We are a small specialist maker of FPV aircraft and sell through model dealers. Pilots ask for a small craft that looks like a film crew's camera lifter, so we want a 4-inch FPV quadcopter with a miniature cinema camera on top.

1. It flies on four 101.6 mm propellers. With them turning it fits a 250 mm square, and on the ground it stands no more than 125 mm high at any camera angle.
2. Ready to fly it weighs at most 350 g, with the camera head at its full rating of 100 g.
3. The head carries a DJI O3 air unit. The transmitter is 32.5 x 30.5 x 14.5 mm, gives off 10 W, and has M1.6 holes on a 25.5 mm square. The camera is 21.2 mm deep, 20 wide and 19.5 high, with two M2 holes in each side. Card slot, USB-C and link button can be reached without tools.
4. The pilot sets the camera anywhere from level to 30 degrees nose up with a hand key. It stays there at full thrust.
5. Full thrust is at least five times the weight. It hovers for at least five minutes.
6. It runs on the four-cell 14.8 V, 650 mAh pack that dealers stock: 62 x 31 x 21 mm, 73 g, with an XT60 plug. The pack changes without tools at any camera angle.
7. The flight electronics are 33 mm square boards that mount on M2 screws in a 25.5 mm square. Their USB port can be reached on the finished craft.
8. It carries GPS and a 2.4 GHz receiver.
9. It withstands a knock of 50 N on the side of the head, on the lens, or rearward on the nose, and a 30 N pinch across the body.
10. We expect to sell 150 a year. A dealer must be able to take the head off without soldering.

**Design reasoning**

**What the thrust and the knocks ask for**

At 350 g the craft weighs 3.4 N, so five times that is 17 N, or 4.3 N per motor. I take 6 N per motor as the frame's load. The knocks are larger: 50 N on a head that stands above everything else, and 50 N on the nose.

**Fitting a body between four discs**

The 250 mm square allows motors up to 148 mm apart, but long struts bend more. At 105 mm the front discs would cut into the nose. I settle on a 120 mm square. The blade tips are then 18 mm apart, the nose clears the discs by more than 5 mm at blade height, and the swept outline is 222 mm.

The frame is one flat plate, 4 mm thick, with two struts 4.5 mm wide running to each motor. A single 9 mm arm has the same section against thrust, but a sideways hit bends it. The pair forms a triangle in plan and takes that hit in tension and compression. Under thrust each strut carries 3 N at about 58 mm from its root: 174 N mm over 4.5 x 4²/6 = 12 mm³ gives 14.5 MPa.

I choose phenolic laminate, which holds about 50 MPa. It doesn't conduct and doesn't screen the receiver, the GPS or the video antennas, all of which sit close to plates. The price is crash strength, which I come back to below.

**Where the pack goes**

The pack is 31 mm wide and the body is 25 mm over its side plates, so it can't go inside. On top it would take the head's place. It hangs underneath on a 1.5 mm foam pad, held by a 15 mm strap through two slots in the frame. The strap crosses the frame's top with 0.6 mm to spare under the drive board. The pack comes off rearward at any camera angle, and its centre lies 15 mm behind the middle to balance the lens. The craft also lands on it, and a stone through a cell can set it alight. A hard shoe of 1 mm FR4 therefore lies under the pack, inside the strap. It weighs 3 g and covers the flat 26 mm of the underside; the rounded edges, where the strap turns, stay bare. It is glued to the strap's inner end, so it stays on the craft when the pack comes off. A drop test, with stones at the bare edges too, must show that 1 mm is enough, and the craft isn't released without it. If an edge fails, the shoe must wrap round it. The 3 g left in point 2 below allow nearly twice that thickness.

**Thrust and current**

A three-blade propeller of 3-inch pitch at 30,500 rpm should give about 5.6 N. Ideal power for that is 94 W. At a figure of merit of 0.65 it becomes 145 W, or 0.045 N m. An 1806 motor of 3,000 rpm per volt gives 0.0032 N m per ampere, so 0.048 N m at 15 A. Each propeller sits directly on its motor, and 5.6 N of axial load is small for two 3 x 8 x 3 ball bearings.

Four motors at 15 A and 1 A for the electronics would draw 61 A, just over the XT60's 60 A. The flight controller therefore reads the drive board's current sensor and caps the motors at 58 A together, or 14.5 A each. That makes 59 A. Its 0.046 N m is only 2% above the propeller's 0.045 N m, before the motor's own losses, but the 4.3 N asked for takes just 0.035 N m. The pack gives 65 A at 100C, and each drive channel is rated at 20 A. There is no fuse, because a blown one would drop the craft. The stop is the radio's arming switch, which cuts all four motors from a distance. The XT60 hangs free on the left below the propellers, so it is pulled only once they stand still.

**Holding the camera's angle**

The head turns on two screws at its lower edges. Friction at those pivots alone acts at roughly 2 mm radius and gives under 0.5 N m, less than a 10 N push on the lens at 61 mm. I therefore add a slotted quadrant under each side of the head, clamped by an M2 screw 15 mm from the pivot. At 0.08 N m a screw pulls 0.08/(0.2 x 0.002) = 200 N. Four rubbing faces x 200 N x 0.25 x 15 mm hold 3 N m. Full thrust on a 100 g head asks for less than 0.2 N m. The slot ends are the stops at 0 and 30 degrees.

At 30 degrees the box's rear edge comes down over the side plates. With the 0.35 mm bevel of the other floor edges it would touch them, and a high print would stop short. This edge is therefore bevelled 1.1 mm along and 0.7 mm up, which leaves the 0.3 mm of my loosest fits.

Each quadrant is squeezed between a side plate and the hexagon head of its own short standoff, so each side closes independently. A spring washer follows the nylon as it settles.

The pivot stands 29.5 mm above the frame's underside. When level, the head's front corners reach over the discs by a few millimetres and pass more than 4 mm above the blades.

**Cooling 10 W inside a cinema camera**

Lying flat, the transmitter would have one finned face pointing down, with warm air held under it. I stand it on edge in the middle of the box, hung from the cover by two legs. Both finned faces then have 10 mm of air to the side walls. Air enters by front slits and side louvres and leaves by the open rear and floor. A 26 x 14 mm window in the cover lies over card slot, USB-C and button.

The camera stays on its coax. It passes through the front wall into the barrel from behind, so the way through both is 20.6 x 20.1 mm.

**How the pieces are made**

At 150 a year, eleven different body shapes don't repay moulding tools. They are sintered in PA12, with 0.1 to 0.3 mm of play at the fits and brass inserts where machine screws enter. The frame, the 2 mm side plates and the pack's shoe are routed from sheet, and the corners of the frame's windows are rounded for the cutter. The standoffs are turned from aluminium 7075-T6, because short M2 threads need metal. The flight controller is our own FR4 board. Motors, propellers, drive board, radio, GPS and video unit are bought.

**Wires and order of work**

Three wires from each motor run along a strut under tape. The supply leads go down through a nylon guard in the frame, which also stops the pack from sliding into them. Only the five-wire video harness crosses the tilt joint, with a bow of slack and a plug at the open rear of the box.

Motors, stack screws, guard and strap go on first. The drive board follows, and all soldering is done from above while it lies open. Then come the flight controller, the tail with the GPS, and the nose with the receiver. The tilt bracket and side plates drop over as one cage, and the side covers close it. The finished head is lowered on last, before propellers, shoe and pack. To remove the head, a dealer pulls one plug and takes out four screws.

**Check against the brief**

1. Size: met. 222 mm square against 250, and 110.4 mm high against 125 at 30 degrees, the worst angle.
2. Mass: to be tested. I aim at 294 g with a head of about 60 g, or 334 g with 100 g. My estimate over all the pieces is higher, about 307 g and 347 g, which leaves only 3 g, and a thicker shoe would have to come out of that.
3. Video unit: fit met. The legs have the transmitter's 25.5 mm hole square, the camera's way in leaves 0.3 mm of play all round, and a USB plug of 12.35 x 6.5 mm passes the window. Card and link button lie about 4 mm below the cover's top, so reaching them with a fingertip is to be tested. Temperature is to be tested too, above all on the ground, where no air moves.
4. Camera angle: hold at full thrust met by calculation, 3 N m against less than 0.2, so a fifteenth of the screws' pull is enough once the nylon has crept. A 1.5 mm hand key slackens lock and pivot screws from the sides. Range met: the slots allow 0 to 30 degrees, and at 30 the box's rear edge keeps 0.3 mm off the side plates.
5. Thrust: 22.4 N against 3.4 N at 347 g is 6.6 times, to be tested. Hover at 347 g: 22 W ideal at one third overall efficiency is 66 W, plus 12 W of electronics, or 5.3 A. Four fifths of the pack lasts just under 6 minutes. To be tested.
6. Pack: fit and change without tools met. The 62 x 31 x 21 mm pack lies below the head's whole travel, and strap and plug open by hand. At full throttle the flight controller's cap aims at 59 A; its sensor must be calibrated to within 1 A to respect the XT60's 60 A.
7. Boards: M2 screws and 25.5 mm square met. The flight controller is 33 mm square, but tabs take the drive board to 41.5 x 37.2 mm, which misses the size: they must go or be agreed with the buyer. USB port met: the left cover is notched for a plug, with 0.3 mm all round.
8. GPS and receiver: fitted. The head shades part of the GPS's sky, so reception is to be tested.
9. Knocks: to be tested. A side knock at pivot height gives about 29 MPa in one bracket ear if it takes everything; higher up it also rolls the head and loads the bracket more. That case must be worked out before release, and the bracket thickened if need be. A 50 N push on the hood's tip in the worst direction is 50 x 61 mm = 3.1 N m, so the head may slip round. Point 4 asks it to hold only at full thrust, but the test must show that it reaches the slot's end unbroken. Nose and covers need a trial too.
10. Head removal: met, with one plug, four screws and no soldered joint.

The weakest spot is the frame. By the same sum, about 20 N up or down at one motor breaks its struts, so a hard crash costs a frame. The brief names no crash load, so I have yet to ask the buyer whether that will do. If too many come back broken, the same outline in carbon plate is the first change, and the antennas must then be checked again.

design.py (build123d, millimetres) builds the pieces and their assembly, and ends with product, the parts list, where each made piece names the folder of its shop programs. Its other words: bodies: what moves as one, the first standing still; joins: how the copies of a body hold; joints: a tree, each at 0 in the pose drawn; holds_by: the pair that keeps a setting, or hand, or load; stops: copies that meet at the end of a range; cables: drawn only; order: each copy with the way it comes from, and how far; show: about six seconds of the product at work; yearly: how many are made in a year; spec: the ratings, loads, sizes and flows of such a product; drives: what moves each axis; tools: tool points with their payload; balances: it walks, flies, swims or balances. Part 1 of 3:

FILE: design.py
"""A 4-inch FPV quadcopter that carries a DJI O3 video unit in a miniature cinema camera."""

import math

from build123d import *


# Screws and printed fits
M2, M2_CLEAR, M2_SINK = 2.0, 2.2, 4.5  # ISO 10642 countersink
M16, M16_CLEAR = 1.6, 2.0  # ISO 273 coarse, for the scatter of a printed hole pattern
INSERT_D, INSERT_L, INSERT_HOLE = 3.0, 3.0, 4.8
NUT_H, LOCK_NUT_H = 1.6, 2.8
WASHER_D, WASHER_T, SPRING_WASHER_T = 5.0, 0.3, 0.5
PILOT = 1.8  # for 2.2 thread-forming screws
PLAY, GLUE_GAP = 0.3, 0.1  # of printed slip fits; round glued seats
SWING, PUSH, LEAD_IN = 0.2, 0.1, 0.4  # play a side in a printed fork that turns, and in one that screws shut; chamfer at its mouth

# Frame: x forward, y left
FRAME_T = 4.0
MOTOR_XY = 60.0  # 170 between opposite motors
STRUT_W, STRUT_ANGLE = 4.5, 30.5
WAIST_R, WINDOW_R, CUTTER_R = 28.0, 3.0, 1.1
PAD = [(-13, 4.6), (-3.5, 7.9), (3.2, 8.2), (11.2, 2.8)]  # half a motor pad, along and across its diagonal
WINDOW_ROOT = [(10.5, 19), (22, 13)]
BOW_X, LOBE, LOBE_R = 32.5, (30.2, 7.0), 4.2
NIB_X, NIB_R = 31.8, 1.8
MOTOR_PCD, SHAFT_CLEAR = 12.0, 5.0  # 4 x M2 motor foot
STACK_X, STACK_PITCH = 1.5, 25.5  # 25.5 x 25.5 board pattern
STRAP_X, STRAP_SLOT = -1.0, (16.0, 2.5)  # for a 15 mm battery strap
LEAD_SLOT = (13.0, 6.0)  # the supply leads pass down through the frame
CRADLE_SCREW, TAIL_SCREW = (28.0, 3.3), (-29.0, 7.8)

# Motor 1806; heights from its foot
BELL_D, BELL_Z, RING_TOP, CAP_RIM, SEAT_Z, SEAT_D = 21.6, 4.3, 12.6, 14.0, 15.8, 9.6
FOOT_H, FOOT_R, BASE_D, SPOKES, SPOKE_W = 3.8, 2.0, 19.0, 6, 1.3
STATOR_D, STATOR_Z, STATOR_H, TEETH, TOOTH_W, YOKE_T = 18.0, 5.9, 6.0, 12, 1.6, 0.9
MAGNETS, MAGNET_T, MAGNET_ARC, AIR_GAP = 14, 0.8, 19.0, 0.2
TUBE_D, BEARING, BEARING_Z = 9.2, (3.0, 8.0, 3.0), (2.0, 9.4)  # MR83 ball bearings
SHIM_T, STUD_D, STUD_L = 0.3, 5.0, 11.6
RACE_D, FLANGE_D, FLANGE_Z = 4.3, 7.0, (13.0, 13.7)  # the propeller nut draws the shaft's flange up against the cap

# Propeller 4 x 3 x 3; rows: radius, chord, blade angle, lead of mid-chord, its height, thickness
PROP_R, HUB_D, HUB_H, BLADES = 50.8, 9.8, 6.2, 3
BLADE = [(3.2, 6, 38, 0, 3.4, 1.7), (8, 8.2, 35, 0.2, 3.6, 1.4), (13, 11, 32, 0.3, 3.7, 1.2), (18, 12.4, 28, 0.4, 3.7, 1.1),
         (26, 11.8, 22, 0.4, 3.7, 1), (35, 10, 18, 0.4, 3.6, 0.9), (44, 7.4, 15, 0.2, 3.4, 0.7), (PROP_R - 0.1, 5, 13, 0, 3.2, 0.5)]
FRONT_BLADE, REAR_BLADE = 53.5, 7.5
PROP_NUT_AF, PROP_NUT_H, PROP_NUT_FLANGE = 8.0, 5.5, 10.0

# Board stack
BOARD, BOARD_T, BOARD_R, BOARD_HOLE = 33.0, 1.0, 3.7, 3.2
GROMMET_D, GROMMET_THIN, GROMMET_THICK = 4.8, 0.5, 1.4
ESC_Z = FRAME_T + NUT_H + GROMMET_THIN
FC_Z = ESC_Z + BOARD_T + 2 * GROMMET_THICK
ESC_TOP, FC_FACE = ESC_Z + BOARD_T, FC_Z + BOARD_T
STACK_SCREW_L, STACK_SUNK, STACK_BORE = 12.0, 2.8, 4.4  # the heads lie deep, away from the pack, and the tips stand 0.6 out of the lock nuts
PHASE_PITCH, PHASE_Y, PAD_H, PAD_R = 3.0, 17.2, 0.3, 0.7
SUPPLY_X, SUPPLY_PAD = 18.1, (3.0, 5.2)  # the drive board's plus and minus pads
LEAD_X = STACK_X + SUPPLY_X
ESC_SOCKET_AT, VIDEO_SOCKET_AT, USB_AT = (-13.6, 0), (13.9, 0), (4.0, 13.2)  # on the flight controller
RADIO_SOCKET_AT, GPS_SOCKET_AT = (8.6, 4.2), (8.6, -4.2)
USB, USB_MOUTH, USB_TONGUE, USB_PLUG = (8.94, 3.26), (8.34, 2.56), (6.7, 0.7), (12.35, 6.5)  # Type-C socket and the largest plug body
HARNESS_SOCKET, VIDEO_SOCKET, SERIAL_SOCKET = (4.3, 10.0, 2.9), (2.9, 8.0, 4.3), (2.9, 6.0, 4.3)  # JST SH, eight, six and four ways
HARNESS_MOUTH, VIDEO_MOUTH, SERIAL_MOUTH = (8.6, 1.7), (6.6, 2.1), (4.6, 2.1)
PLUG_DEPTH, PLUG_GRIP, SH_PITCH = 2.0, 1.6, 1.0
DRIVE_SOCKET_X = -19.3
PHASE_WIRE, SUPPLY_WIRE, SIGNAL_WIRE = 1.3, 3.4, 0.55  # 24, 14 and 30 AWG in silicone
CAP_AT, CAP_D, CAP_L, CAP_PITCH, CAP_SLEEVE = (22.2, 17.6), 8.0, 11.5, 3.5, 1.0  # the capacitor's foot as (x, z); its sleeved legs
TAPE_X, TAPE_W, TAPE_T = 32.0, 8.0, 0.2

# Flight pack: it hangs under the frame, and comes off after each flight
PACK, PACK_R, PACK_FRONT = (62.0, 31.0, 21.0), 2.5, 15.7  # 4S 650 mAh; the strap takes any 4S pack of 650 to 850 mAh
PACK_PAD, PAD_T = (40.0, 20.0), 1.5
SHOE_T = 1.0  # hard plate between pack and strap, against stones
PACK_X, PACK_Z = PACK_FRONT - PACK[0] / 2, -PAD_T - PACK[2] / 2
STRAP_W, STRAP_T = 15.0, 1.5
STRAP_SLOT_Y = (PACK[1] + STRAP_T) / 2
BELLY = PAD_T + PACK[2] + SHOE_T + 2 * STRAP_T  # from the floor to the frame's underside
XT60, XT60_PITCH, XT60_PIN = (8.2, 15.8, 16.0), 7.2, (3.5, 7.5)  # thickness, width, length of one mated half; pin
PLUG_AT, PACK_LEAD_X = (-11.0, 35.0, -12.6), -39.0  # a finger's width from pack and strap
GUARD_X, GUARD_HALF, GUARD_T = 31.5, 7.6, 2.0
LEAD_Z, TIE_Y, TIE_W, TIE_T = -12.6, 18.6, 2.5, 1.0  # where the two leads are tied to the guard

# Side plates and standoffs; places as (x, z)
PLATE_Y, PLATE_T = 10.5, 2.0
PLATE_OUT = PLATE_Y + PLATE_T
PLATE = [(-29, 4), (-15.8, 4), (-15.8, 11), (-13.8, 14.4), (-12, 15.1), (-2, 15.1), (4, 16.6), (17.5, 16.6), (20.5, 13.5), (20.5, 4), (28.3, 4), (27.6, 12.5),
         (27.4, 21), (26, 27.5), (21.5, 27.5), (19.5, 23.2), (4.5, 23.2), (0.5, 21.3), (-5.5, 21.4), (-29, 13.2)]
LOW_SCREW, MID_SCREW, REAR_SCREW = (24.2, 10.4), (-4.0, 18.6), (-24.2, 11.0)
PEG_AT, PEG_D, PEG_HOLE = (10.0, 19.9), 3.0, 3.2
STANDOFF_D, STANDOFF_THREAD, STANDOFF_DRILL, STANDOFF_CHAMFER = 4.0, 5.5, 7.0, 0.2
STANDOFF_HALF = PLATE_Y - PUSH  # short of the plates, so that the screws squeeze the prints between them
LOCK_AF, LOCK_HEAD, LOCK_L = 7.0, 1.2, 3.4  # a lock standoff's hexagon head and its whole length
SLEEVE_R, LOCK_SLEEVE_R = 3.2, 3.6

# Tilt of the camera box
PIVOT, TILT, TILT_RANGE = (12.0, 29.5), 24.0, (0.0, 30.0)
LOCK_R, LOCK_ANGLE = 15.0, -36.5
LOCK_SCREW = (PIVOT[0] + LOCK_R * math.cos(math.radians(LOCK_ANGLE)), PIVOT[1] + LOCK_R * math.sin(math.radians(LOCK_ANGLE)))
QUADRANT_Y, QUADRANT_W = 8.0, 6.4
QUADRANT_OUT = STANDOFF_HALF - SWING
QUADRANT_RIB = [(3.5, -1), (9, -3.6), (17, -3.6), (22.5, -1)]  # under the box's floor, from the pivot to the front wall
EAR_Y, EAR_T, EAR_R = 14.5, 2.0, 2.8
BOSS_Y = EAR_Y - SWING
BRIDGE = [(4.2, 23.4), (14.8, 23.4), (14.8, 26.2), (9, 26.2)]
WEB_Y, BAR_FRONT = 7.5, 5.8  # ahead of its bar the bracket is open over the sockets

# Camera box, from the pivot: x along the lens, z up
BOX_REAR, BOX_FRONT, BOX_BOTTOM, BOX_RIM, BOX_TOP, BOX_HALF, WALL = -15.0, 23.0, -1.0, 34.3, 36.5, 19.0, 1.3
BOX_EDGE, LID_EDGE = 1.0, 1.0
REAR_BEVEL = (1.1, 0.7)  # along and up the floor's rear edge, which comes down over the side plates at full tilt
CORNER_BEVEL, CORNER_Z = 2.4, (3.0, 29.0)  # of the front corners, between sill and brow
SILL = [(22, -1), (23.4, -1), (24.2, -0.2), (24.2, 1), (23, 2.6), (22, 2.6)]
LID_SCREWS, LID_SEAT, LID_LUG_Y, LID_LUG_R, LID_LUG_L = [(-12.2, 34.4), (19.3, 32.6)], 17.8, 16.9, 2.2, 7.0
GRILLE_AT, GRILLE, GRILLE_RISE = (5.7, 17.3), (16.4, 25.0), 0.5
LOUVRE, LOUVRE_PITCH = (2.7, 8.0), (4.0, 12.5)
RIB_AT, RIB, RIB_PITCH, RIBS = (-7.9, 23.6), (7.0, 0.8), 1.7, 8
HATCH_AT, HATCH = (-6.2, 10.8), (6.0, 10.0)
RELIEF, GROOVE_W, GROOVE_Z = 0.5, 0.6, (1.8, 31.6)
PORT, PORT_PITCH, PORTS, PORT_Z = (2.6, 1.5), 3.8, 6, (2.2, 32.6)
SLIT_W, SLITS = 1.8, ((12.8, 4.4, 10.2), (14.8, 22.2, 27.0))  # y, from z, to z
FLOOR_GAP = (11.0, 7.0)  # open from the rear to this x; half width
FLOOR_RIB, FLOOR_RIB_T = [(-14, 0), (-14, 1.8), (-6.4, 1.8), (-6.4, 5), (12.8, 5), (12.8, 1.8), (22, 1.8), (22, 0)], 1.5
PIVOT_BOSS_R = 3.1

# DJI O3 air unit: on edge in the middle of the box, its ports upward
VTX, VTX_AT, VTX_PITCH, VTX_THREAD = (32.5, 14.5, 30.5), (3.25, 17.5), 25.5, 3.0
VTX_REAR, VTX_FRONT = VTX_AT[0] - VTX[0] / 2, VTX_AT[0] + VTX[0] / 2
VTX_HOLES = [(a * VTX_PITCH / 2, b * VTX_PITCH / 2) for a in (-1, 1) for b in (-1, 1)]
VTX_USB_AT, VTX_CARD_AT, VTX_BUTTON_AT, CARD_SLOT = (-2.0, 2.8), (0, -3.0), (8.0, 2.8), (11.6, 1.2)  # on its upper face; microSD
VTX_PLUG_Z, FEED_Y, FEED_Z, COAX_Z = 11.0, 3.0, 19.6, 20.0  # harness and antenna feeds behind, camera lead in front
LEG_W, LEG_T, WINDOW = 4.6, 2.0, (26.0, 14.0)  # on the cover
ANTENNA_AT, ANTENNA_TOE, COLLAR_L, COLLAR_WALL = (-16.2, 11.3, 25.0), 25.0, 6.0, 1.0  # the left collar's rear end
ANTENNA_STEM, ANTENNA_HEAD = (3.4, 9.0), (5.6, 7.0)  # diameter, length

# Lens
LENS_Z = 17.5
BARREL = [(23, 13.3), (25.6, 13.3), (26, 13.9), (28, 13.9), (28.4, 13.4), (36.4, 13.4), (37, 14), (39.6, 14), (39.9, 13.6), (40.2, 14), (42.5, 14)]  # x, radius
HOOD = [(42.5, 14), (43, 14.7), (45.4, 14.7), (45.7, 14.2), (46.3, 14.2), (46.6, 14.7), (49.5, 14.7)]
PETAL_R, PETAL_X, PETAL_W = 15.3, (46.8, 52.0), (19.0, 13.0)
LUG_X, LUG_Y, LUG_T, LUG_R = 26.0, 13.5, 1.4, 3.4
PANEL_X, PANEL_H, PANEL_Y = (31.0, 41.6), 13.0, 14.1
SLIDER_AT, SLIDER = (33.2, 3.0), (2.4, 1.4, 0.5)
CAMERA, CAMERA_R, CAMERA_X, CAMERA_BODY, CAMERA_LENS = (21.2, 20.0, 19.5), 5.0, 28.7, 13.5, 17.5  # DJI O3 camera
CAMERA_SCREW_X, CAMERA_SCREW_PITCH, CAMERA_SEAT = 38.6, 6.4, 12.6
TONGUE_X, TONGUE_H, TONGUE_T = 36.0, 10.6, 1.2
CAMERA_WAY = (CAMERA[1] + 2 * PLAY, CAMERA[2] + 2 * PLAY, CAMERA_R + PLAY)  # the camera passes through wall and barrel on its lead
LENS_SEAT, LENS_RING = 0.6, 0.8  # the barrel's seat in the front wall, and the ring behind it

# Nose
NOSE = [(27.8, 4.2), (37.8, 4.2), (46.5, 15), (34.6, 25), (27.8, 24.6)]
NOSE_HALF, NOSE_TAPER, NOSE_WALL, NOSE_EDGE = 10.2, 11.0, 1.1, 1.3
NOSE_PANEL = [(29.4, 9), (37, 9), (39.5, 12.5), (33, 21), (29.4, 20.4)]
NOSE_SLIT, NOSE_SLIT_AT = (3.8, 10.6), (40.3, 20.3)
BROW_PANEL, BROW_DEPTH = [(-6.4, 6.7), (7.0, 4.7)], 0.3  # down the brow from the slit; half width
CRADLE_HALF, CRADLE_X = 6.3, (22.2, 33.0)
RECEIVER, RECEIVER_TILT = (10.0, 10.0, 2.0), 30.0
TOWER, TOWER_AT, TOWER_SUNK = (3.0, 3.0, 3.6), (-3.3, -3.3), 0.4  # the receiver's antenna stands in the slit

# Tail, with the GPS on its deck
DECK_ANGLE, DECK_AT, DECK_T = 19.5, (-34.0, 11.4), 1.3
TAIL_X, TAIL_FRONT, DECK_END, TAIL_ROOM = -35.4, -20.6, -8.0, 5.2
GPS, GPS_ALONG = (17.0, 15.0), 17.5
GPS_LEAD_X = -11.8

# Side covers; rows: x, height at the plate, crease y and z, hem y
COVER = [(-21.8, 9, 15, 8.2, 15.9), (-17, 15, 17.8, 11.4, 19.6), (-11, 17.2, 19.6, 14, 22),
         (-2, 16.5, 20.6, 15.9, 23.8), (2, 19, 21, 17, 24.5), (8, 20.2, 20.8, 17.6, 24.5)]
COVER_T, COVER_FLANGE_T, COVER_HEM, COVER_TIP = 1.7, 1.4, 6.4, (20.0, 21.3, 1.0)  # the tip's x, z and thickness
COVER_FLANGE = [(-27.2, 8.2), (-21.8, 7), (-17.6, 11.5), (-14, 14.4), (-2, 14.4), (2, 16.8), (8, 17.8), (8, 20.6), (-1.5, 21), (-5.5, 21.2), (-27.2, 13.6)]

UP = (Align.CENTER, Align.CENTER, Align.MIN)
DOWN = (Align.CENTER, Align.CENTER, Align.MAX)
SIDES = (-1, 1)
ROTORS = {"rear right": (-1, -1), "front right": (1, -1), "front left": (1, 1), "rear left": (-1, 1)}
STACK = [(STACK_X + a * STACK_PITCH / 2, b * STACK_PITCH / 2) for a in SIDES for b in SIDES]


def polar(radius, angle, centre=(0, 0)):
    return centre[0] + radius * math.cos(math.radians(angle)), centre[1] + radius * math.sin(math.radians(angle))


def side_plane(y):
    """Sketch plane for (x, z) outlines; it extrudes toward -y."""
    return Plane.XZ.offset(-y)


def cross_plane(x, z=0):
    """Sketch plane for (y, z) outlines; it extrudes toward +x."""
    return Plane(origin=(x, 0, z), x_dir=(0, 1, 0), z_dir=(1, 0, 0))


def outline(points, mode=Mode.ADD):
    """A polygon through the points, whichever way round they run."""
    area = sum(a[0] * b[1] - b[0] * a[1] for a, b in zip(points, [*points[1:], points[0]]))
    return Polygon(*(points if area > 0 else points[::-1]), align=None, mode=mode)


def span(x0, x1, y0, y1, mode=Mode.ADD):
    return outline([(x0, y0), (x1, y0), (x1, y1), (x0, y1)], mode)


def arc_slot(radius, start, end, width, mode=Mode.ADD):
    """A round-ended slot on a circle about the origin, anticlockwise from start to end."""
    outer, inner, middle = radius + width / 2, radius - width / 2, (start + end) / 2
    arcs = [(polar(outer, start), polar(outer, middle), polar(outer, end)), (polar(outer, end), polar(width / 2, end + 90, polar(radius, end)), polar(inner, end)),
            (polar(inner, end), polar(inner, middle), polar(inner, start)), (polar(inner, start), polar(width / 2, start - 90, polar(radius, start)), polar(outer, start))]
    return add(Face(Wire([Edge.make_three_point_arc(*arc) for arc in arcs])), mode=mode)


def both_sides(x, y):
    return [(x, s * y) for s in SIDES]


def strut_edge(x, side):
    """y of a side strut's outer (+1) or inner (-1) edge at x; with x and y swapped, of a front strut's."""
    return MOTOR_XY - (MOTOR_XY - x) * math.tan(math.radians(STRUT_ANGLE)) + side * STRUT_W / 2 / math.cos(math.radians(STRUT_ANGLE))


def deck_z(x):
    return DECK_AT[1] + (x - DECK_AT[0]) * math.tan(math.radians(DECK_ANGLE))


MOTORS = [(a * MOTOR_XY, b * MOTOR_XY) for a, b in ROTORS.values()]
MOTOR_SCREWS = [polar(MOTOR_PCD / 2, 90 * k, centre) for centre in MOTORS for k in range(4)]
GUARD_SCREWS, FLOOR_SCREWS = both_sides(*CRADLE_SCREW), both_sides(*TAIL_SCREW)
PLATE_SCREWS = [LOW_SCREW, LOCK_SCREW, MID_SCREW, REAR_SCREW]


# ---------------------------------------------------------------- routed and turned pieces

def make_frame():
    """One-piece star truss: two struts meet at each motor pad."""
    slope = math.tan(math.radians(STRUT_ANGLE))
    fork = strut_edge(0, -1) / (1 - slope)
    root_y = WINDOW_ROOT[-1][1]
    with BuildPart() as frame:
        with BuildSketch() as plan:
            tip = (MOTOR_XY, strut_edge(MOTOR_XY, 1))
            quarter = [tip[::-1], tip, (0, strut_edge(0, 1))]
            outline([tuple(Vector(point).rotate(Axis.Z, 90 * k))[:2] for k in range(4) for point in quarter])
            fillet([v for v in plan.vertices() if abs(v.X) < 0.01], WAIST_R)
            Rectangle(2 * BOW_X, 2 * LOBE[1])
            with GridLocations(2 * LOBE[0], 2 * LOBE[1], 2, 2):
                Circle(LOBE_R)
            with Locations((NIB_X, 0)):
                Circle(NIB_R)
            with PolarLocations(MOTOR_XY * math.sqrt(2), 4, 45):
                outline(PAD + [(a, -b) for a, b in PAD[::-1]])
            fillet([v for v in plan.vertices() if abs(v.Y) > MOTOR_XY - 2 * STRUT_W - 1 and abs(v.X) + abs(v.Y) > 2 * MOTOR_XY - 10], 2 * CUTTER_R)
        extrude(amount=FRAME_T)
        with BuildSketch() as windows:
            start = WINDOW_ROOT[0][0] - WINDOW_R
            outline([(fork, fork), (start, strut_edge(start, -1)), *WINDOW_ROOT, (strut_edge(root_y, -1), root_y)])
            fillet(windows.vertices().sort_by(Axis.X)[-1], CUTTER_R)
            fillet(windows.vertices().sort_by(Axis.X)[:3], WINDOW_R)
            fillet(windows.vertices().group_by(Axis.Y)[0].sort_by(Axis.X)[-1], 2 * CUTTER_R)
            mirror(about=Plane.XZ)
            mirror(about=Plane.YZ)
            with Locations((LEAD_X, 0)):
                SlotOverall(*LEAD_SLOT, rotation=90)
            with Locations(*both_sides(STRAP_X, STRAP_SLOT_Y)):
                SlotOverall(*STRAP_SLOT)
            with Locations(*MOTORS):
                Circle(SHAFT_CLEAR / 2)
            with Locations(*MOTOR_SCREWS, *GUARD_SCREWS):
                Circle(M2_CLEAR / 2)
        extrude(amount=FRAME_T, mode=Mode.SUBTRACT)
        with Locations(*[from_below(x, y) for x, y in FLOOR_SCREWS]):  # flush, over the pack
            CounterSinkHole(M2_CLEAR / 2, M2_SINK / 2, counter_sink_angle=90)
        with Locations(*[from_below(x, y) for x, y in STACK]):
            CounterBoreHole(M2_CLEAR / 2, STACK_BORE / 2, STACK_SUNK)
    return frame.part


def make_side_plate():
    """Arches over the board stack. Drawn flat: its y is the craft's z."""
    with BuildPart() as plate:
        with BuildSketch() as face:
            outline(PLATE)
            fillet([v for v in face.vertices() if v.Y > FRAME_T], 1.5)
            with Locations(*PLATE_SCREWS):
                Circle(M2_CLEAR / 2, mode=Mode.SUBTRACT)
            with Locations(PEG_AT):
                Circle(PEG_HOLE / 2, mode=Mode.SUBTRACT)
        extrude(amount=PLATE_T)
    return plate.part


def make_standoff():
    with BuildPart() as post:
        Cylinder(STANDOFF_D / 2, 2 * STANDOFF_HALF)
        chamfer(post.edges().filter_by(GeomType.CIRCLE), STANDOFF_CHAMFER)
        with Locations(Pos(0, 0, STANDOFF_HALF), from_below(0, 0, -STANDOFF_HALF)):
            Cylinder(M2 / 2, STANDOFF_THREAD, align=DOWN, mode=Mode.SUBTRACT)
            Cylinder(0.8 * M2 / 2, STANDOFF_DRILL, align=DOWN, mode=Mode.SUBTRACT)
    return post.part


def make_lock_standoff():
    """One behind each quadrant. It slides in the cradle, the nose holds its hexagon, and the lock screw draws its face (z = 0) against the quadrant"""
    with BuildPart() as post:
        with BuildSketch():
            RegularPolygon(LOCK_AF / 2, 6, major_radius=False)
        extrude(amount=-LOCK_HEAD)
        with BuildSketch(Plane.XZ):
            outline([(0, 0), (LOCK_AF / 2, 0), (LOCK_AF / 2 + LOCK_HEAD * math.sqrt(3), -LOCK_HEAD), (0, -LOCK_HEAD)])
        revolve(mode=Mode.INTERSECT)
        Cylinder(STANDOFF_D / 2, LOCK_L, align=DOWN)
        Cylinder(M2 / 2, LOCK_L, align=DOWN, mode=Mode.SUBTRACT)
    return post.part


# ---------------------------------------------------------------- printed body

def nose_solid(inset):
    """The nose's wedge, less inset all round."""
    rear = NOSE[0][0]
    reach = NOSE[2][0] - rear
    half = NOSE_HALF - inset
    with BuildPart() as wedge:
        with BuildSketch(Plane.XZ):
            outline(NOSE)
            if inset:
                offset(amount=-inset, kind=Kind.INTERSECTION)
        extrude(amount=half, both=True)
        with BuildSketch():
            outline(both_sides(rear, half) + both_sides(rear + reach, half - reach * math.tan(math.radians(NOSE_TAPER)))[::-1])
        extrude(amount=PIVOT[1], mode=Mode.INTERSECT)
        cheeks = wedge.faces().filter_by(lambda f: abs(f.normal_at().Y) > 0.9)
        chamfer([e for e in cheeks.edges() if e.center().X > rear + 2 and e.center().Z > FRAME_T + 2], NOSE_EDGE - 0.6 * inset)
    return wedge.part


def make_nose():
    """Faceted shell over the receiver; the low standoff and the lock standoffs pass through its four lugs."""
    rear, inner = NOSE[0][0], CRADLE_HALF + PUSH
    slope = math.degrees(math.atan2(NOSE[3][1] - NOSE[2][1], NOSE[2][0] - NOSE[3][0]))
    brow = Plane(Pos(NOSE_SLIT_AT[0], 0, NOSE_SLIT_AT[1]) * Rot(0, slope, 0))
    with BuildPart() as panels:
        with BuildSketch(Plane.XZ):
            outline(NOSE_PANEL)
        extrude(amount=NOSE_HALF, both=True)
        add(nose_solid(RELIEF - 0.2), mode=Mode.SUBTRACT)
    with BuildPart() as seat:  # the solid tip, with the receiver's pocket
        with BuildSketch(Plane(RECEIVER_PLACE).offset(RECEIVER[2] / 2)):
            span(TOWER_AT[0] + TOWER[0] / 2 + 2 * PLAY, RECEIVER[0], -NOSE_HALF, NOSE_HALF)
        extrude(amount=NOSE_HALF)
        add(nose_solid(NOSE_WALL / 2), mode=Mode.INTERSECT)
        with Locations(RECEIVER_PLACE):
            Box(RECEIVER[0] + 2 * SWING, RECEIVER[1] + 2 * SWING, RECEIVER[2], align=UP, mode=Mode.SUBTRACT)
    with BuildPart() as nose:
        add(nose_solid(0))
        add(nose_solid(NOSE_WALL), mode=Mode.SUBTRACT)
        add(seat.part)
        add(panels.part, mode=Mode.SUBTRACT)
        with BuildSketch(cross_plane(rear)):  # open toward the cradle
            span(-WEB_Y, WEB_Y, FRAME_T, NOSE[-1][1] - NOSE_WALL - 0.1)
        extrude(amount=CRADLE_X[1] + PLAY - rear, mode=Mode.SUBTRACT)
        with BuildSketch(cross_plane(rear, LOCK_SCREW[1])):  # no rear wall beside the lock standoffs
            Rectangle(2 * (NOSE_HALF - NOSE_WALL - PLAY), STANDOFF_D)
        extrude(amount=NOSE_WALL + PUSH, mode=Mode.SUBTRACT)
        with BuildSketch(brow):  # sunk panel
            outline(both_sides(*BROW_PANEL[0]) + both_sides(*BROW_PANEL[1])[::-1])
        extrude(amount=BROW_DEPTH, both=True, mode=Mode.SUBTRACT)
        with BuildSketch(brow) as slit:  # it runs inward along the antenna
            Rectangle(*NOSE_SLIT)
        extrude(slit.sketch, amount=2 * NOSE_WALL, dir=Plane(RECEIVER_PLACE).z_dir, both=True, mode=Mode.SUBTRACT)
        with BuildSketch(brow):  # air inlet at the top of the brow
            with Locations((-5.6, 0)):
                Rectangle(1.2, NOSE_SLIT[1] + 1)
        extrude(amount=2 * NOSE_WALL, both=True, mode=Mode.SUBTRACT)
        for y in (PLATE_Y, -inner):  # clamped between the cradle and the side plates
            with BuildSketch(side_plane(y)):
                span(LOW_SCREW[0], rear, LOW_SCREW[1] - SLEEVE_R, LOW_SCREW[1] + SLEEVE_R)
                with Locations(LOW_SCREW):
                    Circle(SLEEVE_R)
                    Circle((STANDOFF_D + PLAY) / 2, mode=Mode.SUBTRACT)
            extrude(amount=PLATE_Y - inner)
        for y in (QUADRANT_Y - PLAY, -inner):  # the lock standoffs' heads are a push fit here
            with BuildSketch(side_plane(y)):
                span(LOCK_SCREW[0], CRADLE_X[1] - 1, LOCK_SCREW[1] - LOCK_AF / 2, NOSE[-1][1] - NOSE_WALL / 2)
                with Locations(LOCK_SCREW):
                    RegularPolygon(LOCK_AF / 2 + NOSE_WALL, 6, major_radius=False)
            extrude(amount=QUADRANT_Y - PLAY - inner)
        with BuildSketch(Plane.XZ):
            with Locations(LOCK_SCREW):
                RegularPolygon((LOCK_AF + PUSH) / 2, 6, major_radius=False)
        extrude(amount=QUADRANT_Y, both=True, mode=Mode.SUBTRACT)
        for y in (NOSE_HALF + 1, -QUADRANT_Y + PLAY):  # room for the quadrants
            with BuildSketch(side_plane(y)):
                with Locations(PIVOT):
                    Circle(LOCK_R + QUADRANT_W / 2 + PLAY)
                with Locations(LOCK_SCREW):
                    Circle(LOCK_AF / math.sqrt(3) + PLAY)
            extrude(amount=NOSE_HALF + 1 - QUADRANT_Y + PLAY, mode=Mode.SUBTRACT)
    return nose.part


def make_nose_cradle():
    """Ties the low standoff to the frame, guides the lock standoffs, and slides under the capacitor"""
    with BuildPart() as cradle:
        with BuildSketch(Plane.XZ):
            with Locations(LOW_SCREW):
                Circle(SLEEVE_R)
            with Locations(LOCK_SCREW):
                Circle(LOCK_SLEEVE_R)
            make_hull()
            outline([(CRADLE_X[0], FRAME_T), (CRADLE_X[1], FRAME_T), (CRADLE_X[1], CAP_AT[1]), (LOCK_SCREW[0] + LOCK_SLEEVE_R, LOCK_SCREW[1]), (CRADLE_X[0], LOCK_SCREW[1])])
        extrude(amount=CRADLE_HALF, both=True)
        with Locations(*[facing(at, s * CRADLE_HALF) for at in (LOW_SCREW, LOCK_SCREW) for s in SIDES]):
            CounterSinkHole((STANDOFF_D + PLAY) / 2, (STANDOFF_D + PLAY) / 2 + PLAY, CRADLE_HALF, 90)
        with BuildSketch(cross_plane(CAP_AT[0], CAP_AT[1])):
            Circle(CAP_D / 2 + GLUE_GAP)
            Rectangle(CAP_D + 2 * GLUE_GAP, CAP_D, align=(Align.CENTER, Align.MIN))
        extrude(amount=CAP_L, both=True, mode=Mode.SUBTRACT)
        with BuildSketch(Plane.XY.offset(FRAME_T)):
            with Locations(*GUARD_SCREWS):
                Circle(INSERT_D / 2)
        extrude(amount=INSERT_HOLE, mode=Mode.SUBTRACT)
    return cradle.part


def make_tail():
    """Closes the body over the harness at the rear, and carries the GPS on its sloping deck."""
    with BuildPart() as tail:
        with BuildSketch(Plane.XZ):
            outline([(TAIL_FRONT, FRAME_T), (TAIL_FRONT, deck_z(TAIL_FRONT) - DECK_T), (DECK_END, deck_z(DECK_END) - DECK_T), (DECK_END, deck_z(DECK_END)),
                     DECK_AT, (TAIL_X, DECK_AT[1] - 1.8), (TAIL_X, FRAME_T + 2), (TAIL_X + 2, FRAME_T)])
        extrude(amount=PLATE_Y, both=True)
        with BuildSketch():  # bevelled rear corners
            for s in SIDES:
                outline([(TAIL_X, s * (PLATE_Y - 2)), (TAIL_X + 2, s * PLATE_Y), (TAIL_X, s * PLATE_Y)])
        extrude(amount=PIVOT[1], mode=Mode.SUBTRACT)
        with BuildSketch(Plane.XZ):
            rear = TAIL_X + 3
            outline([(rear, FRAME_T), (TAIL_FRONT, FRAME_T), (TAIL_FRONT, deck_z(TAIL_FRONT) - DECK_T), (rear, deck_z(rear) - DECK_T)])
        extrude(amount=TAIL_ROOM, both=True, mode=Mode.SUBTRACT)
        with BuildSketch(Plane.XY.offset(FRAME_T)):
            with Locations(*both_sides(*TAIL_SCREW)):
                Circle(INSERT_D / 2)
        extrude(amount=INSERT_HOLE, mode=Mode.SUBTRACT)
        with Locations(*[facing(REAR_SCREW, s * PLATE_Y) for s in SIDES]):
            Cylinder(INSERT_D / 2, INSERT_L + 1, align=DOWN, mode=Mode.SUBTRACT)
        with BuildSketch(Plane.XY.offset(deck_z(TAIL_FRONT) - DECK_T)):  # notch for the GPS lead
            with Locations((DECK_END, GPS_SOCKET_AT[1])):
                RectangleRounded(2 * (DECK_END - GPS_LEAD_X) + 3, SERIAL_MOUTH[0], 1)
        extrude(amount=PIVOT[1], mode=Mode.SUBTRACT)
    return tail.part


def side_cover():
    """The left gull wing over the edge of the boards."""
    root = PLATE_OUT + COVER_FLANGE_T / 2
    with BuildPart() as cover:
        for x, top, crease_y, crease_z, hem_y in COVER:
            wall = min(COVER_T, (crease_y - root) / 2)
            with BuildSketch(cross_plane(x)):
                outline([(root, top), (crease_y, crease_z), (hem_y, COVER_HEM), (hem_y - wall, COVER_HEM), (crease_y - wall, crease_z - wall), (root, top - wall - 0.3)])
        loft(ruled=True)
        with BuildSketch(cross_plane(x)):  # the shoulder runs out forward
            outline([(root, top), (crease_y, crease_z), (crease_y - wall, crease_z - wall), (root, top - wall - 0.3)])
        with BuildSketch(cross_plane(COVER_TIP[0])):
            span(root, root + COVER_TIP[2], COVER_TIP[1] - COVER_TIP[2], COVER_TIP[1])
        loft(ruled=True)
        with BuildSketch(side_plane(PLATE_OUT + COVER_FLANGE_T)):
            outline(COVER_FLANGE)
            with Locations(MID_SCREW, REAR_SCREW):
                Circle(M2_CLEAR / 2, mode=Mode.SUBTRACT)
        extrude(amount=COVER_FLANGE_T)
        for radius, top in ((GROMMET_D / 2, FC_FACE + GROMMET_THIN + LOCK_NUT_H), (M2 / 2, STACK_SUNK + STACK_SCREW_L)):  # room for the rear stack nut and its screw
            with BuildSketch(Plane.XY.offset(FRAME_T)):
                with Locations(STACK[1]):
                    Circle(radius + PLAY)
            extrude(amount=top + PLAY - FRAME_T, mode=Mode.SUBTRACT)
    return cover.part


def make_left_cover():
    with BuildPart() as cover:
        add(side_cover())
        with BuildSketch(side_plane(MOTOR_XY / 2)):  # notch for the USB-C plug
            with Locations((STACK_X + USB_AT[0], FC_FACE + USB[1] / 2)):
                RectangleRounded(USB_PLUG[0] + 2 * PLAY, USB_PLUG[1] + 2 * PLAY, 1.5)
                Rectangle(USB_PLUG[0] + 2 * PLAY, FC_Z, align=(Align.CENTER, Align.MAX))
        extrude(amount=MOTOR_XY / 2 - BOARD / 2, mode=Mode.SUBTRACT)
    return cover.part


def make_right_cover():
    with BuildPart() as cover:
        add(mirror(side_cover(), Plane.XZ, mode=Mode.PRIVATE))
    return cover.part


def make_tilt_bracket():
    """Clamped between the side plates, on a standoff and two pegs; its ears carry the box's pivot."""
    with BuildPart() as eye:
        with BuildSketch(side_plane(EAR_Y + EAR_T)):
            with Locations(PIVOT):
                Circle(EAR_R)
        extrude(amount=EAR_T)
        chamfer(eye.edges().filter_by(GeomType.CIRCLE), LEAD_IN)
    with BuildPart() as bracket:
        with BuildSketch(side_plane(PLATE_Y)):
            with Locations(MID_SCREW, PEG_AT):
                Circle(SLEEVE_R - 0.2)
            make_hull()
        extrude(amount=PLATE_Y)
        with BuildSketch(Plane.XZ):  # clears the box at full tilt
            outline([(-3.5, 21.6), (0.5, 21), (4.2, 23.1), (4.2, 25), (-3.5, 25)])
        extrude(amount=-PLATE_Y, mode=Mode.SUBTRACT)
        with BuildSketch():
            span(BAR_FRONT, BRIDGE[1][0], -WEB_Y, WEB_Y)
        extrude(amount=PIVOT[1], mode=Mode.SUBTRACT)
        with BuildSketch(side_plane(PLATE_Y)):
            outline([PEG_AT, (BRIDGE[1][0] - 1.8, PEG_AT[1]), *BRIDGE[1:], BRIDGE[0], (BRIDGE[0][0], PEG_AT[1])])
        extrude(amount=PLATE_Y - WEB_Y)
        with BuildSketch(side_plane(EAR_Y + EAR_T)):
            outline(BRIDGE)
        extrude(amount=EAR_Y + EAR_T - PLATE_Y)
        with BuildSketch(side_plane(EAR_Y + EAR_T)):
            outline(BRIDGE[:2] + [polar(EAR_R, -5, PIVOT), polar(EAR_R, 145, PIVOT)])
        extrude(amount=EAR_T)
        add(eye.part)
        with Locations(facing(PIVOT, EAR_Y + EAR_T)):
            Hole(M2_CLEAR / 2, EAR_T)
        with Locations(facing(PEG_AT, PLATE_OUT - 0.1)):
            Cylinder(PEG_D / 2, PLATE_T, align=DOWN)
        chamfer(bracket.edges().filter_by(GeomType.CIRCLE).filter_by_position(Axis.Y, PLATE_OUT - 0.2, PLATE_OUT), 0.3)
        with BuildSketch(cross_plane(BRIDGE[0][0])):  # the ear grows out of the bridge
            outline([(PLATE_OUT + 1, BRIDGE[0][1]), (EAR_Y + EAR_T, BRIDGE[0][1]), (EAR_Y + EAR_T, BRIDGE[-1][1] - 0.4)])
        extrude(amount=BRIDGE[1][0] - BRIDGE[0][0], mode=Mode.SUBTRACT)
        with Locations(facing(MID_SCREW, PLATE_Y)):
            Cylinder((STANDOFF_D + PLAY) / 2, PLATE_Y, align=DOWN, mode=Mode.SUBTRACT)
        mirror(about=Plane.XZ)
    return bracket.part


# ---------------------------------------------------------------- printed camera box and lens

def box_plan():
    with BuildSketch() as plan:
        span(BOX_REAR, BOX_FRONT, -BOX_HALF, BOX_HALF)
        chamfer(plan.vertices().group_by(Axis.X)[-1], BOX_EDGE)
        chamfer(plan.vertices().group_by(Axis.X)[0], BOX_EDGE / 4)
    return plan.sketch


def make_camera_box():
    """Open at the top, at the rear and along the floor: air passes both faces of the transmitter, and the box drops over its harness."""
    floor, inside, wall = BOX_BOTTOM + WALL, BOX_HALF - WALL, BOX_FRONT - WALL
    first, last = (LOCK_ANGLE - tilt for tilt in TILT_RANGE)
    with BuildPart() as quadrant:  # the ends of its slot are the tilt's stops
        with BuildSketch(side_plane(QUADRANT_OUT)):
            arc_slot(LOCK_R, last, first, QUADRANT_W)
        extrude(amount=QUADRANT_OUT - QUADRANT_Y)
        chamfer(quadrant.edges().filter_by(GeomType.CIRCLE), LEAD_IN)
        with BuildSketch(side_plane(QUADRANT_OUT)):
            outline([polar(LOCK_R - QUADRANT_W / 2 + LEAD_IN / 2, first), polar(LOCK_R + QUADRANT_W / 2 - LEAD_IN / 2, first), (LOCK_R, BOX_BOTTOM), (FLOOR_GAP[0] - 0.5, BOX_BOTTOM)])
            outline(QUADRANT_RIB)
        extrude(amount=QUADRANT_OUT - QUADRANT_Y)
        with BuildSketch(side_plane(QUADRANT_OUT)):
            arc_slot(LOCK_R, last + 0.35, first - 0.35, M2_CLEAR)
        extrude(amount=QUADRANT_OUT - QUADRANT_Y, mode=Mode.SUBTRACT)
    with BuildPart() as box:
        with BuildSketch(Plane.XY.offset(BOX_BOTTOM)):
            add(box_plan())
        extrude(amount=BOX_RIM - BOX_BOTTOM)
        chamfer(box.edges().group_by(Axis.Z)[0], 0.35)
        with BuildSketch(Plane.XZ):
            outline([(BOX_REAR, BOX_BOTTOM), (BOX_REAR + REAR_BEVEL[0], BOX_BOTTOM), (BOX_REAR, BOX_BOTTOM + REAR_BEVEL[1])])
        extrude(amount=BOX_HALF, both=True, mode=Mode.SUBTRACT)
        split(bisect_by=Plane.XZ, keep=Keep.BOTTOM)  # the left half; mirrored below
        with BuildSketch(Plane.XY.offset(floor)):
            outline([(BOX_REAR, 0), (wall, 0), (wall, inside - 0.8), (wall - 0.8, inside), (BOX_REAR, inside)])
        extrude(amount=BOX_TOP, mode=Mode.SUBTRACT)

        # Front corner and sill
        with BuildSketch(Plane.XY.offset(floor)):
            outline([(wall, inside), (wall - CORNER_BEVEL, inside), (wall, inside - CORNER_BEVEL)])
        extrude(amount=CORNER_Z[1] + 1 - floor)
        with BuildSketch(Plane(origin=(BOX_FRONT, BOX_HALF, 0), x_dir=(1, 1, 0), z_dir=(1, -1, 0))):
            depth = CORNER_BEVEL / math.sqrt(2)
            outline([(0, CORNER_Z[0] - 1), (-depth, CORNER_Z[0] + 1), (-depth, CORNER_Z[1] - 1), (0, CORNER_Z[1] + 1)])
        extrude(amount=CORNER_BEVEL, both=True, mode=Mode.SUBTRACT)
        with BuildSketch(Plane.XZ):
            outline(SILL)
        extrude(amount=BOX_EDGE - BOX_HALF)

        # Side: grille, ribs, hatch and grooves
        with BuildSketch(side_plane(BOX_HALF + GRILLE_RISE)):
            with Locations(GRILLE_AT):
                RectangleRounded(*GRILLE, 3)
        extrude(amount=GRILLE_RISE)
        chamfer(box.faces().sort_by(Axis.Y)[-1].edges(), GRILLE_RISE - 0.1)
        with BuildSketch(side_plane(BOX_HALF + GRILLE_RISE)):
            with Locations(GRILLE_AT):
                RectangleRounded(GRILLE[0] - 3.6, GRILLE[1] - 3, 1.6)
        extrude(amount=GRILLE_RISE, mode=Mode.SUBTRACT)
        with BuildSketch(side_plane(BOX_HALF)):
            with Locations(GRILLE_AT), GridLocations(*LOUVRE_PITCH, 3, 2):
                RectangleRounded(*LOUVRE, 0.8)
        extrude(amount=WALL, mode=Mode.SUBTRACT)
        with BuildSketch(side_plane(BOX_HALF)):
            with Locations(RIB_AT), GridLocations(0, RIB_PITCH, 1, RIBS):
                Rectangle(*RIB)
            with Locations(HATCH_AT):
                RectangleRounded(*HATCH, 1.2)
            for start, end, z in ((BOX_REAR + 2, -4, GROOVE_Z[0]), (4, BOX_FRONT - 3, GROOVE_Z[0]), (LID_SCREWS[0][0] + 3, LID_SCREWS[1][0] - 4, GROOVE_Z[1])):
                span(start, end, z, z + GROOVE_W)
        extrude(amount=RELIEF, mode=Mode.SUBTRACT)

        # Corner ears for the cover's screws
        with BuildSketch(side_plane(BOX_HALF)):
            with Locations(*LID_SCREWS):
                Circle(LID_LUG_R + 0.5)
        extrude(amount=BOX_HALF - LID_LUG_Y)
        with Locations(*[facing(at, BOX_HALF) for at in LID_SCREWS]):
            CounterBoreHole(1.2, LID_LUG_R, BOX_HALF - LID_SEAT, 3)

        # Front: the lens's seat and lug, the camera's way, rows of ports and air slits
        with BuildSketch(cross_plane(wall, LENS_Z)):
            RegularPolygon(BARREL[0][1] + LENS_RING, 8, major_radius=False, rotation=22.5)
            span(-BOX_HALF, 0, -BOX_HALF, BOX_HALF, Mode.SUBTRACT)
        extrude(amount=-LENS_RING)
        with BuildSketch(cross_plane(BOX_FRONT, LENS_Z)):
            Circle(BARREL[0][1] + PLAY / 2)
        extrude(amount=-LENS_SEAT, mode=Mode.SUBTRACT)
        with BuildSketch(cross_plane(wall)):
            with Locations(*[((k + 0.5) * PORT_PITCH - 0.3, z) for k in range(PORTS // 2) for z in PORT_Z]):
                RectangleRounded(PORT[0] - 0.2, PORT[1] - 0.3, 0.4)
            for y, low, high in SLITS:
                with Locations((y, (low + high) / 2)):
                    SlotOverall(high - low, SLIT_W, rotation=90)
            with Locations((0, LENS_Z)):
                RectangleRounded(*CAMERA_WAY)
        extrude(amount=2 * WALL, both=True, mode=Mode.SUBTRACT)
        with BuildSketch(side_plane(LUG_Y + PUSH + LUG_T)):
            with Locations((LUG_X, LENS_Z)):
                Circle(LUG_R)
            span(BOX_FRONT - 0.5, LUG_X, LENS_Z - LUG_R, LENS_Z + LUG_R)
            with Locations((LUG_X, LENS_Z)):
                Circle(M2_CLEAR / 2, mode=Mode.SUBTRACT)
        extrude(amount=LUG_T)

        # Floor: the rib that guides the transmitter, pivot boss, slot for the bracket's ear, and the gap for harness and air
        guide = VTX[1] / 2 + PLAY
        with BuildSketch(side_plane(guide + FLOOR_RIB_T)):
            outline(FLOOR_RIB)
        extrude(amount=FLOOR_RIB_T)
        with BuildSketch(cross_plane(FLOOR_RIB[3][0], FLOOR_RIB[3][1])):
            outline([(guide, 0), (guide + 2 * LEAD_IN, 0), (guide, -3 * LEAD_IN)])
        extrude(amount=FLOOR_RIB[4][0] - FLOOR_RIB[3][0], mode=Mode.SUBTRACT)
        with BuildSketch(side_plane(BOSS_Y)):
            Circle(PIVOT_BOSS_R)
        extrude(amount=BOSS_Y - guide)
        with Locations(facing((0, 0), BOSS_Y)):
            Cylinder(INSERT_D / 2, INSERT_L + 1, align=DOWN, mode=Mode.SUBTRACT)
        with BuildSketch(side_plane(EAR_Y + EAR_T + PLAY)):
            span(-9.6, EAR_R + 0.8, BOX_BOTTOM, floor)
        extrude(amount=EAR_Y + EAR_T + PLAY - BOSS_Y, mode=Mode.SUBTRACT)
        with Locations(facing((0, 0), BOX_HALF)):
            Cylinder(2.3, BOX_HALF - EAR_Y - EAR_T, align=DOWN, mode=Mode.SUBTRACT)
        with BuildSketch(Plane.XY.offset(BOX_BOTTOM)):
            with Locations((BOX_REAR, 0)):
                RectangleRounded(2 * (FLOOR_GAP[0] - BOX_REAR), 2 * FLOOR_GAP[1], 2)
        extrude(amount=WALL, mode=Mode.SUBTRACT)
        add(quadrant.part)
        mirror(about=Plane.XZ)
    return box.part


def make_box_cover():
    """Lid with four screw lugs. Transmitter and antennas hang from it, so no lead crosses its seam."""
    lug_y = LID_LUG_Y - PUSH
    with BuildPart() as cover:
        with BuildSketch(Plane.XY.offset(BOX_RIM)):
            span(BOX_REAR, BOX_FRONT, -BOX_HALF, BOX_HALF)
        extrude(amount=BOX_TOP - BOX_RIM)
        chamfer(cover.edges().group_by(Axis.Z)[-1], LID_EDGE)
        extrude(box_plan(), amount=BOX_TOP, mode=Mode.INTERSECT)
        with BuildSketch(Plane.XY.offset(BOX_TOP)):  # window over the card slot, USB-C socket and link button; warm air leaves by it
            with Locations((VTX_AT[0], 0)):
                RectangleRounded(*WINDOW, 2)
        extrude(amount=BOX_RIM - BOX_TOP, mode=Mode.SUBTRACT)

        # Legs for the transmitter
        with BuildSketch(side_plane(-VTX[1] / 2)):
            with Locations(VTX_AT), GridLocations(VTX_PITCH, 0, 2, 1):
                span(-LEG_W / 2, LEG_W / 2, -(VTX_PITCH + LEG_W) / 2, BOX_TOP - LID_EDGE - VTX_AT[1])
            with Locations(VTX_AT), Locations(*VTX_HOLES):
                Circle(M16_CLEAR / 2, mode=Mode.SUBTRACT)
        extrude(amount=LEG_T)

        # Antenna collars: the leads and their plugs go through the full bore
        for place in ANTENNAS:
            with Locations(place):
                Cylinder(ANTENNA_STEM[0] / 2 + COLLAR_WALL, COLLAR_L, align=DOWN)
            with Locations(place * Pos(0, 0, -COLLAR_L / 2) * Rot(0, 90, 0)):
                Box(COLLAR_L / 2, LEG_T, LID_SCREWS[0][1] - ANTENNA_AT[2], align=UP)
            with Locations(place):
                CounterSinkHole(ANTENNA_STEM[0] / 2 + GLUE_GAP, ANTENNA_STEM[0] / 2 + PLAY, COLLAR_L, 90)

        # Screw lugs
        for y in (lug_y, LID_LUG_L - lug_y):
            with BuildSketch(side_plane(y)):
                with Locations(*LID_SCREWS):
                    Circle(LID_LUG_R)
                for x, z in LID_SCREWS:
                    span(x - LID_LUG_R + LEAD_IN, x + LID_LUG_R - LEAD_IN, z, BOX_TOP - LID_EDGE)
            extrude(amount=LID_LUG_L)
        with Locations(*[facing(at, s * lug_y) for at in LID_SCREWS for s in SIDES]):
            Cylinder(LID_LUG_R + 0.7, 3, align=UP, mode=Mode.SUBTRACT)
            Cylinder(PILOT / 2, LID_LUG_L - 0.8, align=DOWN, mode=Mode.SUBTRACT)
        with BuildSketch(Plane.XY.offset(BOX_RIM)):  # open corners, behind the box's rear ears
            for s in SIDES:
                span(BOX_REAR, LID_SCREWS[0][0], s * lug_y, s * BOX_HALF)
        extrude(amount=BOX_TOP - BOX_RIM, mode=Mode.SUBTRACT)
    return cover.part


def make_lens_barrel():
    """Stepped barrel about x; it sits in the box's front wall, and the camera slides in from behind."""
    (start, root), end = BARREL[0], BARREL[-1][0]
    back = start - LENS_SEAT
    with BuildPart() as barrel:
        with BuildSketch():
            outline([(back, 0), (back, root - PLAY), (back + PLAY, root), *BARREL[1:], (end, 0)])
        revolve(axis=Axis.X)
        with BuildSketch(Plane.XZ):  # switch panels
            with Locations((sum(PANEL_X) / 2, 0)):
                RectangleRounded(PANEL_X[1] - PANEL_X[0], PANEL_H, 1.5)
        extrude(amount=PANEL_Y, both=True)
        with Locations(*[facing(SLIDER_AT, s * PANEL_Y) for s in SIDES]):
            Box(*SLIDER, align=UP)
        with Locations(*[facing((LUG_X, 0), s * LUG_Y) for s in SIDES]):  # seats for the box's lugs
            Cone(LUG_R - 1, LUG_R - 1 - LEAD_IN, LEAD_IN, align=DOWN)
            Cylinder(LUG_R + PLAY, 3, align=UP, mode=Mode.SUBTRACT)
            Cylinder(INSERT_D / 2, LUG_Y, align=DOWN, mode=Mode.SUBTRACT)
        with BuildSketch(cross_plane(back)):
            RectangleRounded(*CAMERA_WAY)
        extrude(amount=end, mode=Mode.SUBTRACT)
        with BuildSketch(cross_plane(back)):
            RectangleRounded(*CAMERA_WAY)
            offset(amount=LEAD_IN)
        with BuildSketch(cross_plane(back + LEAD_IN)):
            RectangleRounded(*CAMERA_WAY)
        loft(mode=Mode.SUBTRACT)
        with BuildSketch(cross_plane(TONGUE_X - PLAY)):
            Rectangle(CAMERA[1] + 2 * TONGUE_T + 4 * PUSH, TONGUE_H + 2 * PUSH)
        extrude(amount=end, mode=Mode.SUBTRACT)
        with Locations(*[facing((CAMERA_SCREW_X, k * CAMERA_SCREW_PITCH / 2), s * PANEL_Y) for s in SIDES for k in SIDES]):
            CounterBoreHole(M2_CLEAR / 2, 2.1, PANEL_Y - CAMERA_SEAT, 4)
    return barrel.part


def make_lens_hood():
    """Front ring with two petals; its tongues reach back under the camera's screws."""
    start, end, outer = HOOD[0][0], *HOOD[-1]
    bore = CAMERA_LENS / 2 + PLAY
    with BuildPart() as petals:
        with BuildSketch():
            outline([(PETAL_X[0], outer - 1), (PETAL_X[0], outer - 0.2), (PETAL_X[0] + 0.8, PETAL_R), (PETAL_X[1], PETAL_R), (PETAL_X[1], outer - 0.7), (end, outer - 1.2)])
        revolve(axis=Axis.X)
        with BuildSketch() as shape:
            outline([*both_sides(PETAL_X[0], PETAL_W[0] / 2), (end, PETAL_W[0] / 2), *both_sides(PETAL_X[1], PETAL_W[1] / 2)[::-1], (end, -PETAL_W[0] / 2)])
            fillet(shape.vertices().group_by(Axis.X)[-1], 3)
        extrude(amount=2 * PETAL_R, both=True, mode=Mode.INTERSECT)
    with BuildPart() as hood:
        with BuildSketch():
            outline([(start, bore), *HOOD, (end, outer - 1.2), (end - 1.6, outer - 1.8), (end - 1.6, bore + 2.2), (end - 0.8, bore + 1.6), (end - 0.8, bore)])
        revolve(axis=Axis.X)
        add(petals.part)
        with BuildSketch():  # tongues with tapered tips
            with Locations(*both_sides(0, (CAMERA[1] + TONGUE_T) / 2 + PUSH)):
                half = TONGUE_T / 2
                outline([*both_sides(TONGUE_X, half - PLAY), (TONGUE_X + 2 * PLAY, half), (start, half), (start, -half), (TONGUE_X + 2 * PLAY, -half)])
        extrude(amount=TONGUE_H / 2, both=True)
        with BuildSketch(Plane.XZ):
            with Locations(*both_sides(CAMERA_SCREW_X, CAMERA_SCREW_PITCH / 2)):
                Circle(M2_CLEAR / 2)
        extrude(amount=outer, both=True, mode=Mode.SUBTRACT)
        with BuildSketch(cross_plane(start)):  # air slits round the lens
            for angle in (32, 126, 212, 306):
                arc_slot(bore + 2.9, angle, angle + 22, 1.2)
        extrude(amount=end - start - 1, mode=Mode.SUBTRACT)
    return hood.part


def make_pack_pad():
    """Keeps the pack from sliding, and off the screw heads"""
    with BuildPart() as pad:
        with BuildSketch():
            RectangleRounded(*PACK_PAD, 3)
        extrude(amount=PAD_T)
    return pad.part

def make_pack_shoe():
    """The craft lands on it; no wider than the pack's flat underside, so that the strap turns past it"""
    with BuildPart() as shoe:
        with BuildSketch():
            RectangleRounded(PACK[0], PACK[1] - 2 * PACK_R, 3)
        extrude(amount=SHOE_T)
    return shoe.part


def make_pack_guard():
    """Stops the pack short of the supply leads, keeps them off the frame's edges, and takes their tie on its arm"""
    top, bottom, neck = LEAD_Z + SUPPLY_WIRE, LEAD_Z - SUPPLY_WIRE, TIE_Y + TIE_W / 2 + PLAY
    with BuildPart() as guard:
        with BuildSketch():
            SlotOverall(LEAD_SLOT[0] - 2 * PUSH, LEAD_SLOT[1] - 2 * PUSH, rotation=90)
        extrude(amount=FRAME_T)
        chamfer(guard.edges().group_by(Axis.Z)[-1], PLAY)
        wall, front = PACK_FRONT - LEAD_X, GUARD_X - LEAD_X
        with BuildSketch() as foot:
            span(wall, front, -GUARD_HALF, GUARD_HALF)
            fillet(foot.vertices().group_by(Axis.X)[-1], 3)
        extrude(amount=-GUARD_T)
        with BuildSketch(cross_plane(wall)):
            outline([(-GUARD_HALF, 0), (GUARD_HALF, 0), (PACK[1] / 2, top), (neck, top), (neck, top + TIE_T), (neck + 1.2, top + TIE_T), (neck + 1.2, bottom), (-GUARD_HALF, bottom)])
        extrude(amount=GUARD_T)
        with BuildSketch(side_plane(GUARD_T - GUARD_HALF)):
            outline([(wall, -GUARD_T), (front - 6, -GUARD_T), (wall + GUARD_T, bottom), (wall, bottom)])
        extrude(amount=GUARD_T)
        with Locations(*[from_below(0, y, -GUARD_T) for _, y in both_sides(0, XT60_PITCH / 2)]):
            Hole((SUPPLY_WIRE + PLAY) / 2, GUARD_T + FRAME_T)
        with Locations(*[from_below(x - LEAD_X, y, -GUARD_T) for x, y in GUARD_SCREWS]):
            CounterSinkHole(M2_CLEAR / 2, M2_SINK / 2, GUARD_T, 90)
    return guard.part


def make_flight_controller():
    with BuildPart() as board:
        with BuildSketch():
            RectangleRounded(BOARD, BOARD, BOARD_R)
            with GridLocations(STACK_PITCH, STACK_PITCH, 2, 2):
                Circle(BOARD_HOLE / 2, mode=Mode.SUBTRACT)
        extrude(amount=BOARD_T)
    return board.part


# ---------------------------------------------------------------- bought: motor and propeller

def ring(outer, inner, z0, z1):
    with BuildPart() as part:
        with BuildSketch(Plane.XY.offset(z0)):
            Circle(outer / 2)
            Circle(inner / 2, mode=Mode.SUBTRACT)
        extrude(amount=z1 - z0)
    return part.part


def make_motor_base():
    with BuildPart() as base:
        with BuildSketch(Plane.XZ):
            top = BEARING_Z[1] + BEARING[2]
            outline([(BEARING[1] / 2, 0), (5.4, 0), (5.4, 2), (BASE_D / 2, FOOT_H - 0.7), (BASE_D / 2, FOOT_H), (TUBE_D / 2 + 0.4, FOOT_H), (TUBE_D / 2 + 0.4, STATOR_Z),
                     (TUBE_D / 2, STATOR_Z), (TUBE_D / 2, top), (BEARING[1] / 2, top), (BEARING[1] / 2, BEARING_Z[1]), (3.4, BEARING_Z[1]),
                     (3.4, BEARING_Z[0] + BEARING[2]), (BEARING[1] / 2, BEARING_Z[0] + BEARING[2])])
        revolve()
        with BuildSketch():
            with PolarLocations(BASE_D / 2 - 0.9, 4, 45):
                Circle(3.2)
        extrude(amount=FOOT_H, mode=Mode.SUBTRACT)
        with PolarLocations(MOTOR_PCD / 2, 4):
            Cylinder(FOOT_R - 0.1, FOOT_H, align=UP)
            Cylinder(M2 / 2, FOOT_H, align=UP, mode=Mode.SUBTRACT)
    return base.part


def make_stator_core():
    with BuildPart() as core:
        with BuildSketch(Plane.XY.offset(STATOR_Z)):
            Circle(STATOR_D / 2)
            Circle(STATOR_D / 2 - 0.6, mode=Mode.SUBTRACT)
            with PolarLocations(STATOR_D / 2, TEETH, 180 / TEETH):
                Rectangle(2, 1, mode=Mode.SUBTRACT)
            with PolarLocations(STATOR_D / 2 - 2.2, TEETH):
                Rectangle(3.6, TOOTH_W)
            Circle(TUBE_D / 2 + YOKE_T)
            Circle(TUBE_D / 2, mode=Mode.SUBTRACT)
        extrude(amount=STATOR_H)
    return core.part


def make_stator_winding():
    """Twelve coils, joined by the phase links below them."""
    inner, outer, build = TUBE_D / 2 + YOKE_T + 0.1, STATOR_D / 2 - 0.85, 0.65
    with BuildPart() as coil:
        with BuildSketch(cross_plane(inner, STATOR_Z + STATOR_H / 2)):
            RectangleRounded(TOOTH_W + 2 * build, STATOR_H + 2.4, 1)
            Rectangle(TOOTH_W, STATOR_H, mode=Mode.SUBTRACT)
        extrude(amount=outer - inner)
    with BuildPart() as winding:
        add(ring(2 * outer - 1, 2 * inner + 1, STATOR_Z - 1.5, STATOR_Z - 0.9))
        with PolarLocations(0, TEETH):
            add(coil.part)
    return winding.part


def make_bearing_outer():
    return ring(BEARING[1], RACE_D + 0.1, 0, BEARING[2])


def make_bearing_inner():
    return ring(RACE_D, BEARING[0], 0, BEARING[2])


def make_bell_cap():
    rim = STATOR_D / 2 + AIR_GAP + 0.4
    with BuildPart() as windows:
        with BuildSketch(Plane.XY.offset(RING_TOP)) as gaps:
            Circle(rim)
            Circle(SEAT_D / 2 + 0.3, mode=Mode.SUBTRACT)
            with PolarLocations(rim / 2 + 1, SPOKES):
                Rectangle(rim, SPOKE_W, mode=Mode.SUBTRACT)
            fillet(gaps.vertices(), 0.8)
        extrude(amount=SEAT_Z - RING_TOP)
    with BuildPart() as cap:
        with BuildSketch(Plane.XZ):
            outline([(STUD_D / 2, FLANGE_Z[1]), (SEAT_D / 2, FLANGE_Z[1]), (rim, CAP_RIM - 0.7), (rim, RING_TOP), (BELL_D / 2, RING_TOP), (BELL_D / 2, CAP_RIM - 0.4),
                     (BELL_D / 2 - 0.5, CAP_RIM + 0.1), (rim, CAP_RIM + 0.2), (SEAT_D / 2, SEAT_Z - 0.5), (SEAT_D / 2, SEAT_Z), (STUD_D / 2, SEAT_Z)])
        revolve()
        add(windows.part, mode=Mode.SUBTRACT)
    return cap.part


def make_flux_ring():
    with BuildPart() as flux:
        add(ring(BELL_D, STATOR_D + 2 * (AIR_GAP + MAGNET_T), BELL_Z, RING_TOP))
        chamfer(flux.edges().group_by(Axis.Z)[0].sort_by(SortBy.RADIUS)[-1], 0.3)
    return flux.part
